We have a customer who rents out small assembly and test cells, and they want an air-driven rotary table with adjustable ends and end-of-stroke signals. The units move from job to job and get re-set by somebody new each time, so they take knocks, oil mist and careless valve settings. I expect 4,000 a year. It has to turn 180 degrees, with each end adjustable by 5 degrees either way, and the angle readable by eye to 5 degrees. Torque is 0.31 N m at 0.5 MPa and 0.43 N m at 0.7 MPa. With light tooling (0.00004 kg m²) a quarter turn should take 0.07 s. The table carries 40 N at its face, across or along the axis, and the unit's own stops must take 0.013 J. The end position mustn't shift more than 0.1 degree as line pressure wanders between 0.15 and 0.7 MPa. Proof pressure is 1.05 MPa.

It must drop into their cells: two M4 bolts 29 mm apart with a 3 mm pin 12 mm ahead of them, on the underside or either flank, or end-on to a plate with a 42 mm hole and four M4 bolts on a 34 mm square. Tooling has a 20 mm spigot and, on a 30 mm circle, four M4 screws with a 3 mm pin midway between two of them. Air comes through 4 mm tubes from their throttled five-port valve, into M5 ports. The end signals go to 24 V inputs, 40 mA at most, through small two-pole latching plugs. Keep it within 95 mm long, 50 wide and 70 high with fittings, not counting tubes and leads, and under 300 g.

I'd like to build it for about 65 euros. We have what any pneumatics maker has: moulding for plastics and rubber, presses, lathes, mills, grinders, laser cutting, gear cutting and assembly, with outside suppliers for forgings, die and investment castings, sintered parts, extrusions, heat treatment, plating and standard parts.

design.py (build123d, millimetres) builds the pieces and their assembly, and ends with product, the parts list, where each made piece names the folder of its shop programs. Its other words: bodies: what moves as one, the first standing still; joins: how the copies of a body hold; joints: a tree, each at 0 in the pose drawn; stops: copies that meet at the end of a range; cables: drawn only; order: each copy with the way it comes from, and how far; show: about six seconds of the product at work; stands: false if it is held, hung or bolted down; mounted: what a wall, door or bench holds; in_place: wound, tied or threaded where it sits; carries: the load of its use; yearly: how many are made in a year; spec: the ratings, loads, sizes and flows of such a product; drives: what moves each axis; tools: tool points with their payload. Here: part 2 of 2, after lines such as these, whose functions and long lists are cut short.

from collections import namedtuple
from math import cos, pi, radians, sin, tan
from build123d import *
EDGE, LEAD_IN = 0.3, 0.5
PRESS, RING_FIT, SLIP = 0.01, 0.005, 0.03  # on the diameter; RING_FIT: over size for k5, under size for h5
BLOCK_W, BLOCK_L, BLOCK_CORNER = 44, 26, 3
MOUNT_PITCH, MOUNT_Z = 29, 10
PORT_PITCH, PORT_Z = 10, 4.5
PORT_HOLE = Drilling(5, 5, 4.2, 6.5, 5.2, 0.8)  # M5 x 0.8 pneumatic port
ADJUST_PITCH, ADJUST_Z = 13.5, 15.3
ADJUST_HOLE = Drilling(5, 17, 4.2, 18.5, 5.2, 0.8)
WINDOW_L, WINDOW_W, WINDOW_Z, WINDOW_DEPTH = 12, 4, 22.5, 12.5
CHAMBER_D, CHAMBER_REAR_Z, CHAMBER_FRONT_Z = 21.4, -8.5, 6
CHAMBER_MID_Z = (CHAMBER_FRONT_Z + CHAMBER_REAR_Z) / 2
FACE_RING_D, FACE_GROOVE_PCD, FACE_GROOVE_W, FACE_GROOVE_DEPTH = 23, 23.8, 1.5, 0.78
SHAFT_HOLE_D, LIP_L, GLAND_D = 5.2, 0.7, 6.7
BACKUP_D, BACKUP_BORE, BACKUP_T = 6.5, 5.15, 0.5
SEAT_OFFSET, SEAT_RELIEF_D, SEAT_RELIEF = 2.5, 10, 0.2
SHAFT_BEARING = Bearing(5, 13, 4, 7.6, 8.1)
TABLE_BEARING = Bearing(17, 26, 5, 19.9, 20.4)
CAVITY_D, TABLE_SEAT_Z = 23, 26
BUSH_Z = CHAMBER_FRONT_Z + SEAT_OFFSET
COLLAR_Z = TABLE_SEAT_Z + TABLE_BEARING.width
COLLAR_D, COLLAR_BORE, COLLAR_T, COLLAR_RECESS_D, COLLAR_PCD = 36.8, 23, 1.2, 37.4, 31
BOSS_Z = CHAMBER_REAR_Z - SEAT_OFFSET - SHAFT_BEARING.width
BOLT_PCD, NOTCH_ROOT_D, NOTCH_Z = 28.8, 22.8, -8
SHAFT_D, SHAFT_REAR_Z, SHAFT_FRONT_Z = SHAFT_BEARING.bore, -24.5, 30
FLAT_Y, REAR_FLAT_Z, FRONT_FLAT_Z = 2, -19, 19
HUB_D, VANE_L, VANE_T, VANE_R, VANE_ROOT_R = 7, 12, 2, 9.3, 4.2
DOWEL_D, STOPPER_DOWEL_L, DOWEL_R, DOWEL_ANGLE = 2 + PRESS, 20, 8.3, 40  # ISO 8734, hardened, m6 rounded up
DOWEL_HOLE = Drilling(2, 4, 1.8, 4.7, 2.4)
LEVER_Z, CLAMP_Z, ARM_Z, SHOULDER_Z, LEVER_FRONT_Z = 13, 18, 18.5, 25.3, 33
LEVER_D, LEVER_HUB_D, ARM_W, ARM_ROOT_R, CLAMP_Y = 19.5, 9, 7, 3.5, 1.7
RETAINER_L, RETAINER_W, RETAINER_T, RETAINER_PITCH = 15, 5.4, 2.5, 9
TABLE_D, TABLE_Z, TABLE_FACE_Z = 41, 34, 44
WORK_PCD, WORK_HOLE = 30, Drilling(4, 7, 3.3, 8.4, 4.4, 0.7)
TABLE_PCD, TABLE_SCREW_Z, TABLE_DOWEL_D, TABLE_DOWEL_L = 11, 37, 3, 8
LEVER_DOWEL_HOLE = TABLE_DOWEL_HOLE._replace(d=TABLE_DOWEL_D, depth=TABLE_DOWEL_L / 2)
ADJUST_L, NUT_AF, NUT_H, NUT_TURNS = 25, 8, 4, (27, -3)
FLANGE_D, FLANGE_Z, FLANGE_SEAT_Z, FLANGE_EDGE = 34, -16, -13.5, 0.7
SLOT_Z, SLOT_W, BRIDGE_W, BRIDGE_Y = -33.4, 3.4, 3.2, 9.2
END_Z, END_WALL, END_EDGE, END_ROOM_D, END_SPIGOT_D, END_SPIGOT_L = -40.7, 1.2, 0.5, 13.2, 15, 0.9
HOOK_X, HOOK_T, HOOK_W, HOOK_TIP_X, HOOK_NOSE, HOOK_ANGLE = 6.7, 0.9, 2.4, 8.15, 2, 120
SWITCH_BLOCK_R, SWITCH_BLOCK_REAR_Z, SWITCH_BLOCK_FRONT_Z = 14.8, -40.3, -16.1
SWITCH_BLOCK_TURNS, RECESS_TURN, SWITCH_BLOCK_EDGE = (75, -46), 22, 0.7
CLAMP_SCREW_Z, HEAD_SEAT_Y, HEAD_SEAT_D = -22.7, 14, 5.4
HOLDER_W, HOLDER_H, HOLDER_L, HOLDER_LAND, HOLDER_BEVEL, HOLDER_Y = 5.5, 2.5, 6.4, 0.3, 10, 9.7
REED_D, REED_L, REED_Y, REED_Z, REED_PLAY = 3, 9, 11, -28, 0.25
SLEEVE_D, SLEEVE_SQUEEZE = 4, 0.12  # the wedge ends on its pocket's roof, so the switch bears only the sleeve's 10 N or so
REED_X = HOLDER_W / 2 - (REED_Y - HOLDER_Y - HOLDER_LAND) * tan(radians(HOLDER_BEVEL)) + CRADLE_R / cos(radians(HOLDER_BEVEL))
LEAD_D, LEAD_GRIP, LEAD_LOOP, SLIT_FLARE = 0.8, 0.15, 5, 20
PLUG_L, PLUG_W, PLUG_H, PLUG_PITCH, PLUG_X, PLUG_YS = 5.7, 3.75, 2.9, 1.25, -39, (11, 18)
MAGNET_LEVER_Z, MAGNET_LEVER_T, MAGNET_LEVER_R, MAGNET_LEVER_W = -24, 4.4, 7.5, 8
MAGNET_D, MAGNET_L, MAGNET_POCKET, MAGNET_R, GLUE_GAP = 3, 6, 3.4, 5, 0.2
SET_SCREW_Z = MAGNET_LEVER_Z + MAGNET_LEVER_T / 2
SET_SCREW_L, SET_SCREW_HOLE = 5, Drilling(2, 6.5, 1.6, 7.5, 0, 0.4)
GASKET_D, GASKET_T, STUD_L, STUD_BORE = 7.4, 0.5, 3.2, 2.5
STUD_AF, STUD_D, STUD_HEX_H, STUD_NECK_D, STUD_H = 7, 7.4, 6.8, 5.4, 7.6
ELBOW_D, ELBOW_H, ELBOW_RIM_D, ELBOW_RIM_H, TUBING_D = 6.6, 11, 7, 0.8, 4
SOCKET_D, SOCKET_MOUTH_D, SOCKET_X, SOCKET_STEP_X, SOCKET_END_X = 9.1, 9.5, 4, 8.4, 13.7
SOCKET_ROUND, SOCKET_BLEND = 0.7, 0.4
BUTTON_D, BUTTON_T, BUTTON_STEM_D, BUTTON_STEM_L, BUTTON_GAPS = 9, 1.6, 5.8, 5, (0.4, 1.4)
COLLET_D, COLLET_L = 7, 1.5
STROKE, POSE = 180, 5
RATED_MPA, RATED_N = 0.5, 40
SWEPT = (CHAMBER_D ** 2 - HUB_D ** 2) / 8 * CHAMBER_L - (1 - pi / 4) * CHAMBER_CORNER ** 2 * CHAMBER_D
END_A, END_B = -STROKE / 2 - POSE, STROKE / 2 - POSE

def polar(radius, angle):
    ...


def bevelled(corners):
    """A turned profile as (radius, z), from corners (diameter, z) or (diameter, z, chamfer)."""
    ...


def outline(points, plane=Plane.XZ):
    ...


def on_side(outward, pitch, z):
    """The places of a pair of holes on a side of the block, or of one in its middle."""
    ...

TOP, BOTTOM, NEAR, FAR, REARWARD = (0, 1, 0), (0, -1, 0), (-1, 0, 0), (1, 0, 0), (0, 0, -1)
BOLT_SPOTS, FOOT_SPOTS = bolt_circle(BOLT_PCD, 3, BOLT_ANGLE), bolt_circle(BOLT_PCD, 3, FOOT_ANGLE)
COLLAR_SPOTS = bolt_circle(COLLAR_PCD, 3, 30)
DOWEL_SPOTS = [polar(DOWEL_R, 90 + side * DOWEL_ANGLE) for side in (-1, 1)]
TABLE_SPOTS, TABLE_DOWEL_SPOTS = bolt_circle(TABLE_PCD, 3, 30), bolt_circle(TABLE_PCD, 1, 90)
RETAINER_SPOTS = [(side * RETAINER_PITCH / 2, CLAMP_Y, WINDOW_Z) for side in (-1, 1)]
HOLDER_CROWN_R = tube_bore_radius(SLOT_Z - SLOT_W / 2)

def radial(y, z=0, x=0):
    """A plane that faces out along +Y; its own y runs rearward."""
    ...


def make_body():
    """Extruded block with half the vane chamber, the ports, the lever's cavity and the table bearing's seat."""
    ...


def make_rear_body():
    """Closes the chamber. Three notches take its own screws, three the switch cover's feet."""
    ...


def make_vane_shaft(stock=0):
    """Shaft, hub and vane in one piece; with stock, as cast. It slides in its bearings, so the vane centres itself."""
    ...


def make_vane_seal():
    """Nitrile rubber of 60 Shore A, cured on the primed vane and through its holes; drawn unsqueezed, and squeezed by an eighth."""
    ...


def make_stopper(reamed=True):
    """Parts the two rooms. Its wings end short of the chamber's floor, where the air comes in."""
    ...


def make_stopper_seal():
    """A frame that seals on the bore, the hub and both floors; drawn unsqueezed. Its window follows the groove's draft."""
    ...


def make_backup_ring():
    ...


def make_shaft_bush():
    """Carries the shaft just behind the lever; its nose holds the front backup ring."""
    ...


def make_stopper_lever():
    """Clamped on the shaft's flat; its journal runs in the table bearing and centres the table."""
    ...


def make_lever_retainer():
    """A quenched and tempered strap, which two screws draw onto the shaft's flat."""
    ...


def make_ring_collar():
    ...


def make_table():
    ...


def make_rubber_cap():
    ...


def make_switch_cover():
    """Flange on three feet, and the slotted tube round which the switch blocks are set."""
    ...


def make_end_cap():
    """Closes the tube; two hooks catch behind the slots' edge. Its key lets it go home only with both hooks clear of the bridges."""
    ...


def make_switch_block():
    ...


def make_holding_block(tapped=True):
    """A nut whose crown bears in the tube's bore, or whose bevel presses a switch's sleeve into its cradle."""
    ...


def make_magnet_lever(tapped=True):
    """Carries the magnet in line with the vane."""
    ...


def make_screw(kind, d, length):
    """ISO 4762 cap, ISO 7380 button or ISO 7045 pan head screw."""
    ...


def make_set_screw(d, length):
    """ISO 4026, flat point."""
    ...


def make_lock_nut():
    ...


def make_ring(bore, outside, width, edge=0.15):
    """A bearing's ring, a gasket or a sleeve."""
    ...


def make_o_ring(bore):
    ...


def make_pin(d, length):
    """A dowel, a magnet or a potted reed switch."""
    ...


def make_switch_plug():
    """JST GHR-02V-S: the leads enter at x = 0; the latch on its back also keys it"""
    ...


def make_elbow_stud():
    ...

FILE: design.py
def make_elbow_body():
    along = Plane((0, 0, ELBOW_H), x_dir=(0, 0, 1), z_dir=(0, -1, 0))
    tube_axis = Axis((0, 0, ELBOW_H), (1, 0, 0))
    with BuildPart() as elbow:
        with BuildSketch(Plane.XY.offset(STUD_H)):
            Circle(ELBOW_D / 2)
        extrude(amount=ELBOW_H - STUD_H + ELBOW_D / 2)
        fillet(elbow.edges().sort_by(Axis.Z)[-1], ELBOW_D / 2 - 0.05)
        revolve(outline(bevelled([(0, STUD_H), (ELBOW_RIM_D, STUD_H), (ELBOW_RIM_D, STUD_H + ELBOW_RIM_H, EDGE),
                                  (0, STUD_H + ELBOW_RIM_H)])), Axis.Z)
        neck, catch_x = ELBOW_D - 0.1, SOCKET_END_X + BUTTON_GAPS[1] - BUTTON_STEM_L + COLLET_L
        with BuildSketch(along) as socket:
            Polygon(*bevelled([(0, 0), (neck, 0), (neck, SOCKET_X), (SOCKET_D, SOCKET_X), (SOCKET_D, SOCKET_STEP_X),
                               (SOCKET_MOUTH_D, SOCKET_STEP_X), (SOCKET_MOUTH_D, SOCKET_END_X), (0, SOCKET_END_X)]), align=None)
            for d, x, radius in ((neck, SOCKET_X, SOCKET_BLEND), (SOCKET_D, SOCKET_X, SOCKET_ROUND), (SOCKET_MOUTH_D, SOCKET_END_X, SOCKET_ROUND)):
                fillet(socket.vertices().sort_by_distance((d / 2, x))[0], radius)
        revolve(axis=tube_axis)
        revolve(outline(bevelled([(0, 0), (STUD_BORE - 0.1, 0), (STUD_BORE - 0.1, SOCKET_X / 2), (TUBING_D, SOCKET_X / 2), (TUBING_D, SOCKET_STEP_X),
                                  (COLLET_D, SOCKET_STEP_X), (COLLET_D, catch_x), (BUTTON_STEM_D, catch_x),
                                  (BUTTON_STEM_D, SOCKET_END_X), (0, SOCKET_END_X)]), along),
                tube_axis, mode=Mode.SUBTRACT)
        Hole(STUD_BORE / 2, ELBOW_H + STUD_BORE / 2)
    return elbow.part


def make_elbow_button():
    with BuildPart() as button:
        revolve(outline(bevelled([(TUBING_D, -BUTTON_STEM_L), (COLLET_D, -BUTTON_STEM_L), (COLLET_D, COLLET_L - BUTTON_STEM_L),
                                  (BUTTON_STEM_D, COLLET_L - BUTTON_STEM_L), (BUTTON_STEM_D, 0), (BUTTON_D, 0, 0.2),
                                  (BUTTON_D, BUTTON_T, EDGE), (TUBING_D, BUTTON_T, EDGE), (TUBING_D, 0)])), Axis.Z)
    return button.part


# ---------------------------------------------------------------- assembly
FIXED = Location(Plane((0, 0, BLOCK_W / 2), x_dir=(0, 1, 0), z_dir=(1, 0, 0)))
TURNING = FIXED * Rot(Z=POSE)
SWITCHES = [FIXED * Rot(Z=turn) for turn in SWITCH_BLOCK_TURNS]
PORTS = [Pos(PORT_Z, side * PORT_PITCH / 2, BLOCK_W) for side in (-1, 1)]  # B, then A
ADJUSTERS = [Pos(ADJUST_Z, side * ADJUST_PITCH / 2, 0) for side in (-1, 1)]
ADJUST_TOP = BLOCK_W / 2 + ARM_W / 2 + ADJUST_L
GLAND_MID = (LIP_L + SEAT_OFFSET - BACKUP_T) / 2

if __name__ == "__main__":
    shaft_inner, table_inner = (make_ring(b.bore, b.inner_rim, b.width) for b in (SHAFT_BEARING, TABLE_BEARING))
    shaft_outer, table_outer = (make_ring(b.outer_rim, b.outside, b.width, EDGE) for b in (SHAFT_BEARING, TABLE_BEARING))
    shaft_o_ring, backup_ring, stopper_dowel = make_o_ring(SHAFT_D), make_backup_ring(), make_pin(DOWEL_D, STOPPER_DOWEL_L)
    body_screw, retainer_screw, table_screw = make_screw("cap", 2.5, 12), make_screw("cap", 2.5, 6), make_screw("cap", 3, 8)
    collar_screw, long_pan, short_pan = make_screw("button", 2.5, 5), make_screw("pan", 2.5, 10), make_screw("pan", 2.5, 4)
    adjusting_bolt, lock_nut = make_set_screw(ADJUST_HOLE.d, ADJUST_L), make_lock_nut()
    switch_block, holding_block = make_switch_block(), make_holding_block()
    reed_switch, switch_sleeve, switch_plug = make_pin(REED_D, REED_L), make_ring(REED_D, SLEEVE_D, REED_L, 0.1), make_switch_plug()
    stud, elbow, button, gasket = make_elbow_stud(), make_elbow_body(), make_elbow_button(), make_ring(PORT_HOLE.d, GASKET_D, GASKET_T, 0.1)

    assembly = Compound(children=[
        FIXED * make_body(),  # Body-1
        FIXED * make_rear_body(),  # Rear body-1
        *[FIXED * Pos(x, y, NOTCH_Z) * Rot(X=180) * body_screw for x, y in BOLT_SPOTS],  # Body screw
        FIXED * Pos(Z=FACE_GROOVE_DEPTH / 2) * make_o_ring(FACE_RING_D),  # Body O-ring-1
        TURNING * make_vane_shaft(),  # Vane shaft-1
        TURNING * make_vane_seal(),  # Vane seal-1
        FIXED * make_stopper(),  # Stopper-1
        FIXED * make_stopper_seal(),  # Stopper seal-1
        *[FIXED * Pos(x, y, CHAMBER_FRONT_Z + DOWEL_HOLE.depth - STOPPER_DOWEL_L) * stopper_dowel for x, y in DOWEL_SPOTS],  # Stopper dowel
        *[FIXED * Pos(Z=z) * shaft_o_ring for z in (CHAMBER_FRONT_Z + GLAND_MID, CHAMBER_REAR_Z - GLAND_MID)],  # Shaft O-ring
        *[FIXED * Pos(Z=z) * backup_ring for z in (BUSH_Z - BACKUP_T, CHAMBER_REAR_Z - SEAT_OFFSET)],  # Backup ring
        FIXED * Pos(Z=BUSH_Z) * make_shaft_bush(),  # Shaft bush-1
        FIXED * Pos(Z=BOSS_Z) * shaft_outer,  # Shaft bearing outer-1
        TURNING * Pos(Z=BOSS_Z) * shaft_inner,  # Shaft bearing inner-1
        TURNING * make_stopper_lever(),  # Stopper lever-1
        TURNING * Location(radial(FLAT_Y, WINDOW_Z)) * make_lever_retainer(),  # Lever retainer-1
        *[TURNING * Location(radial(FLAT_Y + RETAINER_T, z, x)) * retainer_screw for x, _, z in RETAINER_SPOTS],  # Retainer screw
        FIXED * Pos(Z=TABLE_SEAT_Z) * table_outer,  # Table bearing outer-1
        TURNING * Pos(Z=TABLE_SEAT_Z) * table_inner,  # Table bearing inner-1
        FIXED * Pos(Z=COLLAR_Z) * make_ring_collar(),  # Ring collar-1
        *[FIXED * Pos(x, y, COLLAR_Z + COLLAR_T) * collar_screw for x, y in COLLAR_SPOTS],  # Collar screw
        TURNING * make_table(),  # Table-1
        TURNING * Pos(*TABLE_DOWEL_SPOTS[0], LEVER_FRONT_Z - LEVER_DOWEL_HOLE.depth) * make_pin(TABLE_DOWEL_D + PRESS, TABLE_DOWEL_L),  # Table dowel-1
        *[TURNING * Pos(x, y, TABLE_SCREW_Z) * table_screw for x, y in TABLE_SPOTS],  # Table screw
        FIXED * Location(radial(BLOCK_W / 2, WINDOW_Z)) * make_rubber_cap(),  # Rubber cap-1
        *[place * Pos(Z=ADJUST_TOP) * adjusting_bolt for place in ADJUSTERS],  # Adjusting bolt
        *[place * Pos(Z=BLOCK_W) * Rot(Z=turn) * lock_nut for place, turn in zip(ADJUSTERS, NUT_TURNS)],  # Lock nut
        TURNING * make_magnet_lever(),  # Magnet lever-1
        TURNING * Pos(0, -MAGNET_R, MAGNET_LEVER_Z + MAGNET_POCKET - MAGNET_L) * make_pin(MAGNET_D, MAGNET_L),  # Magnet-1
        TURNING * Location(radial(FLAT_Y + SET_SCREW_L, SET_SCREW_Z)) * make_set_screw(SET_SCREW_HOLE.d, SET_SCREW_L),  # Set screw-1
        FIXED * make_switch_cover(),  # Switch cover-1
        *[FIXED * Pos(x, y, FLANGE_SEAT_Z) * Rot(X=180) * long_pan for x, y in FOOT_SPOTS],  # Cover screw
        FIXED * Rot(Z=HOOK_ANGLE) * make_end_cap(),  # End cap-1
        *[place * switch_block for place in SWITCHES],  # Switch block
        *[place * Pos(0, HOLDER_CROWN_R - HOLDER_H, SLOT_Z) * holding_block for place in SWITCHES],  # Holding block
        *[place * Pos(0, HOLDER_Y, CLAMP_SCREW_Z) * holding_block for place in SWITCHES],  # Holding block
        *[place * Location(radial(HEAD_SEAT_Y, SLOT_Z)) * Rot(Z=-RECESS_TURN) * long_pan for place in SWITCHES],  # Block screw
        *[place * Location(radial(HEAD_SEAT_Y, CLAMP_SCREW_Z)) * Rot(Z=RECESS_TURN) * short_pan for place in SWITCHES],  # Clamp screw
        *[place * Pos(REED_X, REED_Y, REED_Z) * reed_switch for place in SWITCHES],  # Reed switch
        *[place * Pos(REED_X, REED_Y, REED_Z) * switch_sleeve for place in SWITCHES],  # Switch sleeve
        *[Pos(PLUG_X, y, 0) * switch_plug for y in PLUG_YS],  # Switch plug
        *[place * gasket for place in PORTS],  # Elbow gasket
        *[place * stud for place in PORTS],  # Elbow stud
        *[place * elbow for place in PORTS],  # Elbow body
        *[place * Pos(-SOCKET_END_X - gap, 0, ELBOW_H) * Rot(Y=-90) * button for place, gap in zip(PORTS, BUTTON_GAPS)],  # Elbow button
    ])


def copies(name, count):
    return [f"{name}-{k + 1}" for k in range(count)]


def put(names, way, travel=40):
    return {"put": [names] if isinstance(names, str) else names, "from": list(way), "travel": travel}


def switch_leads(place, plug_y):
    """Both leads of a switch: through the ribs and out of the block's end, then in a loop down to the plug's two contacts."""
    starts = sorted(((place * Pos(REED_X, REED_Y + side * LEAD_D / 2, REED_Z)).position for side in (-1, 1)), key=lambda start: start.Y)
    leads, out = [], Vector(REAR)
    for side, start in zip((-1, 1), starts):
        contact = Vector(PLUG_X, plug_y + side * PLUG_PITCH / 2, PLUG_H / 2)
        upper, lower = (Vector(SWITCH_BLOCK_REAR_Z, end.Y, end.Z) for end in (start, contact))
        down = (lower - upper).normalized()
        way = [(start, REAR), (upper, REAR), (upper + (out + down) * LEAD_LOOP, down), (lower + (out - down) * LEAD_LOOP, down), (contact, FRONT)]
        leads.append({"d": LEAD_D, "finish": BLACK, "through": [["housing", list(point), list(heading)] for point, heading in way]})
    return leads


def made(folder, material, finish):
    return {"folder": folder, "material": material, "finish": finish}


FRONT, REAR, ABOVE = (1, 0, 0), (-1, 0, 0), (0, 0, 1)
OVER_FLAT = (0, *polar(1, 90 + POSE))
OVER_SWITCH = [(0, *polar(1, 90 + turn)) for turn in SWITCH_BLOCK_TURNS]
ELBOW = "push-in elbow fitting M5 x 4 mm tube, with gasket"
ANODISED, BLACK = "satin anodised aluminium", "black plastic"

product = {
    "name": "Pneumatic rotary table, single vane, size 3, 180 degrees, with switch unit",
    "yearly": 4000,
    "pieces": {
        "Body": {**made("body", "aluminium 6063-T6", ANODISED),
                 "threads": [{"male": False, "d": ADJUST_HOLE.d, "pitch": ADJUST_HOLE.pitch, "from": [x, y, z], "to": [x, CAVITY_D / 2, z]}
                             for x, y, z in on_side(TOP, ADJUST_PITCH, ADJUST_Z)]},
        "Rear body": made("rear_body", "aluminium 6061-T6", ANODISED),
        "Table": made("table", "aluminium 6061-T6", ANODISED),
        "Vane shaft": made("vane_shaft", "stainless steel 420", "stainless steel"),
        "Vane seal": made("vane_seal", "rubber NBR", "black rubber"),
        "Stopper": made("stopper", "PBT-GF30", "white plastic"),
        "Stopper seal": made("stopper_seal", "rubber NBR", "black rubber"),
        "Backup ring": made("backup_ring", "stainless steel 304", "stainless steel"),
        "Stopper lever": made("stopper_lever", "alloy steel 42CrMo4", "blackened steel"),
        "Lever retainer": made("lever_retainer", "alloy steel 42CrMo4", "zinc steel"),
        "Ring collar": made("ring_collar", "alloy steel 42CrMo4", "zinc steel"),
        "Rubber cap": made("rubber_cap", "rubber NBR", "#77776c rubber"),
        "Switch cover": made("switch_cover", "PBT-GF30", BLACK),
        "End cap": made("end_cap", "acetal (POM)", BLACK),
        "Switch block": made("switch_block", "PBT-GF30", BLACK),
        "Holding block": made("holding_block", "sintered stainless steel", "stainless steel"),
        "Magnet lever": made("magnet_lever", "PBT-GF30", BLACK),
        "Shaft bush": made("shaft_bush", "phosphor bronze", "bronze"),
        "Shaft bearing outer": {"bought": "BEARING 695"},
        "Shaft bearing inner": {"bought": "BEARING 695"},
        "Table bearing outer": {"bought": "BEARING 6803"},
        "Table bearing inner": {"bought": "BEARING 6803"},
        "Body O-ring": {"bought": "ORING 23x1", "material": "rubber NBR"},
        "Shaft O-ring": {"bought": "ORING 5x1", "material": "rubber NBR"},
        "Stopper dowel": {"bought": "hardened dowel pin ISO 8734 2 m6 x 20", "material": "steel", "finish": "steel", "grams": 0.5},
        "Table dowel": {"bought": "hardened dowel pin ISO 8734 3 m6 x 8", "material": "steel", "finish": "steel", "grams": 0.45},
        "Body screw": {"bought": "ISO4762 M2.5x12", "finish": "stainless steel"},
        "Retainer screw": {"bought": "ISO4762 M2.5x6"},
        "Table screw": {"bought": "ISO4762 M3x8"},  # class 12.9: their friction holds 8 N m, and the dowel backs it
        "Collar screw": {"bought": "ISO7380 M2.5x5"},
        "Cover screw": {"bought": "ISO7045 M2.5x10", "finish": "nickel"},
        "Block screw": {"bought": "ISO7045 M2.5x10", "finish": "nickel"},
        "Clamp screw": {"bought": "ISO7045 M2.5x4", "finish": "nickel"},
        "Set screw": {"bought": "ISO4026 M2x5"},
        "Adjusting bolt": {"bought": "ISO4026 M5x25", "finish": "nickel"},  # class 45H
        "Lock nut": {"bought": "hexagon nut DIN 934 M5", "material": "steel", "finish": "nickel", "grams": 1.1,
                     "threads": [{"male": False, "d": ADJUST_HOLE.d, "pitch": ADJUST_HOLE.pitch, "from": [0, 0, 0], "to": [0, 0, NUT_H]}]},
        "Magnet": {"bought": "MAGNET 3x6"},
        "Reed switch": {"bought": "reed switch Littelfuse 59010, 3 x 9, normally open, 24 V 40 mA, with two potted leads",
                        "material": "plastic", "finish": BLACK, "grams": 0.4},
        "Switch sleeve": {"bought": "silicone sleeve 3 x 4 x 9", "material": "silicone", "finish": "black rubber", "grams": 0.06},
        "Switch plug": {"bought": "plug JST GHR-02V-S, 2 poles, keyed and latching", "material": "PBT", "finish": "#e6e2d6 plastic", "grams": 0.1},
        "Elbow gasket": {"bought": ELBOW, "material": "stainless steel 304", "finish": "blackened steel", "grams": 0.1},  # faced with nitrile rubber
        "Elbow stud": {"bought": ELBOW, "material": "brass", "finish": "brass", "grams": 2.4,
                       "threads": [{"male": True, "d": PORT_HOLE.d, "pitch": PORT_HOLE.pitch, "from": [0, 0, 0], "to": [0, 0, -STUD_L]}]},
        "Elbow body": {"bought": ELBOW, "material": "PBT", "finish": "#cfcdc2 plastic", "grams": 1},
        "Elbow button": {"bought": ELBOW, "material": "acetal (POM)", "finish": "#cfcdc2 plastic", "grams": 0.2},
    },
    "bodies": {
        "housing": ["Body-1"],
        "rotor": ["Vane shaft-1", "Vane seal-1", "Shaft bearing inner-1", "Stopper lever-1", "Lever retainer-1",
                  *copies("Retainer screw", 2), "Table bearing inner-1", "Table-1", "Table dowel-1", *copies("Table screw", 3),
                  "Magnet lever-1", "Magnet-1", "Set screw-1"],
    },
    # Body, retainer, collar and table screws go in with thread locker, at 0.4, 0.4, 0.15 and 1.8 N m
    "joins": [
        ["Vane seal-1", "Vane shaft-1", "overmould"],
        *[[dowel, "Body-1", "press"] for dowel in copies("Stopper dowel", 2)],
        ["Shaft bush-1", "Body-1", "press"],
        ["Shaft bearing outer-1", "Rear body-1", "press"],  # N7, and wetted with retaining compound
        ["Table bearing inner-1", "Stopper lever-1", "press"],
        ["Table dowel-1", "Stopper lever-1", "press"],
        ["Rubber cap-1", "Body-1", "press"],
        ["Magnet-1", "Magnet lever-1", "glue"],
        ["End cap-1", "Switch cover-1", "snap"],
    ],
    # The range is the stroke as set; each bolt moves its end 5 degrees either way, from 170 to 190 in all.
    "joints": [{"name": "table", "type": "hinge", "on": "housing", "moves": "rotor",
                "at": [TABLE_SEAT_Z, 0, BLOCK_W / 2], "axis": [1, 0, 0], "range": [END_A, END_B]}],
    "stops": [{"joint": "table", "at": END_A, "between": ["Stopper lever-1", "Adjusting bolt-1"]},
              {"joint": "table", "at": END_B, "between": ["Stopper lever-1", "Adjusting bolt-2"]}],
    # Rated at 0.5 MPa, peak at 0.7 MPa; 90 degrees in 0.07 s at the fastest.
    "drives": [{"joint": "table", "by": ["Body-1", "Vane shaft-1"], "rated": 0.31, "peak": 0.43, "speed": 1280, "brake": False}],
    # The payload is the bearings' rating, for work balanced on the axis. The work must also reach a stop with 0.013 J at most,
    # which the host's meter-out throttles set: 0.00004 kg m2 at 1280 degrees a second, 0.00022 at 600, 0.0009 at 300.
    # Work of more inertia (4 kg of steel has 0.004 kg m2) is stopped by shock absorbers on the host, not by the adjusting bolts.
    "tools": [{"on": "Table-1", "at": [TABLE_FACE_Z, 0, BLOCK_W / 2], "payload_kg": 4}],
    "carries": [{"on": ["Table-1"], "newtons": RATED_N}],
    "stands": False,
    "mounted": ["Body-1"],
    # Supply: air at 0.15 to 0.7 MPa from the host's five-port valve, through 4 mm tubes to the two elbows.
    # Sensors: two reed switches, each between the host's 24 V and an input of its controller, 40 mA at most. Each has two potted
    # 30 AWG leads, which end in a latching two-pole plug for the host's harness. The leads are drawn short
    "cables": [lead for place, y in zip(SWITCHES, PLUG_YS) for lead in switch_leads(place, y)],
    "order": [
        {"put": ["Body-1"]},
        # Both halves of the chamber, all seals and the bush are greased for life (0.3 g of lithium soap grease, NLGI 2)
        *[put(name, FRONT) for name in ("Shaft O-ring-1", "Backup ring-1", "Shaft bush-1")],
        put(copies("Stopper dowel", 2), REAR),
        {"group": "vane", "steps": [{"put": ["Vane shaft-1"]}, {"put": ["Vane seal-1"], "in_place": "poured"}]},
        {"group": "stopper", "steps": [{"put": ["Stopper-1"]}, {"put": ["Stopper seal-1"], "in_place": "opened"}]},
        # The stopper is laid on the hub from the side, and both go in together, led by bush and dowels: no seal is dragged over another
        {"group": "piston", "steps": [{"put": ["@vane"]}, put("@stopper", ABOVE)]},
        put("@piston", REAR),
        put("Body O-ring-1", REAR),
        {"group": "rear", "steps": [{"put": ["Rear body-1"]}, put("Shaft O-ring-2", REAR), put("Backup ring-2", REAR),
                                    put(["Shaft bearing outer-1", "Shaft bearing inner-1"], REAR)]},
        put("@rear", REAR),
        put(copies("Body screw", 3), REAR),
        # The retainer's screws are left two turns loose, so that the shaft's cone lifts it at any angle.
        # Tightened through the window once the collar is on, they turn the flat square to the lever
        {"group": "lever", "steps": [{"put": ["Stopper lever-1"]}, put(["Table bearing outer-1", "Table bearing inner-1"], FRONT),
                                     put("Table dowel-1", FRONT), put("Lever retainer-1", OVER_FLAT),
                                     put(copies("Retainer screw", 2), OVER_FLAT)]},
        put("@lever", FRONT),
        put("Ring collar-1", FRONT),
        put(copies("Collar screw", 3), FRONT),
        put("Table-1", FRONT),
        put(copies("Table screw", 3), FRONT),
        put(copies("Adjusting bolt", 2), ABOVE),
        put(copies("Lock nut", 2), ABOVE),
        put("Rubber cap-1", ABOVE),
        {"group": "magnet", "steps": [{"put": ["Magnet lever-1"]}, put("Magnet-1", REAR)]},
        put("@magnet", REAR),
        put("Set screw-1", OVER_FLAT),
        put("Switch cover-1", REAR),
        put(copies("Cover screw", 3), REAR),
        *[step for k, out in enumerate(OVER_SWITCH, 1) for step in (
            {"group": f"reed {k}", "steps": [{"put": [f"Reed switch-{k}"]}, put(f"Switch sleeve-{k}", FRONT)]},
            {"group": f"switch {k}", "steps": [{"put": [f"Switch block-{k}"]}, put(f"@reed {k}", [-v for v in out]),
                                               put(f"Holding block-{k + 2}", [-v for v in out]), put(f"Clamp screw-{k}", out)]},
            put(f"@switch {k}", out), put(f"Holding block-{k}", REAR), put(f"Block screw-{k}", out))],
        put("End cap-1", REAR),
        put(copies("Switch plug", 2), REAR),
        *[put([f"Elbow {part}-{k}" for part in ("gasket", "stud", "body", "button")], ABOVE) for k in (1, 2)],
    ],
    "show": [{"move": {"table": END_B}, "seconds": 1}, {"move": {"table": END_A}, "seconds": 2},
             {"move": {"table": END_B}, "seconds": 2}, {"move": {"table": 0}, "seconds": 1}],
    "spec": {
        "grams": 252,
        "size": [TABLE_FACE_Z - END_Z, BLOCK_W, BLOCK_W + ELBOW_H + SOCKET_MOUTH_D / 2],
        "work": [{"drive": "table", "by": "fluid", "out": "table", "travel": STROKE, "newtons": 310, "rated": round(RATED_MPA * SWEPT)}],
        "mates": [["Table-1", f"PCD {WORK_PCD}"], ["Body-1", f"holes {MOUNT_PITCH}"]],
        "loads": [{"on": "Table-1", "newtons": RATED_N, "way": [0, 0, -1], "at": [TABLE_FACE_Z, 0, BLOCK_W / 2]},
                  {"on": "Table-1", "newtons": RATED_N, "way": [-1, 0, 0]},  # the payload, with the table upward
                  {"joint": "table", "newton_metres": 0.43}, {"in": "Rear body-1", "bar": 7}],
        "flows": [{"of": "air", "bar": 7, "bore": 1.5, "in": [PORT_Z - SOCKET_END_X, side * PORT_PITCH / 2, BLOCK_W + ELBOW_H],
                   "out": [CHAMBER_MID_Z, side * HUB_D, BLOCK_W / 2]} for side in (-1, 1)],
    },
}
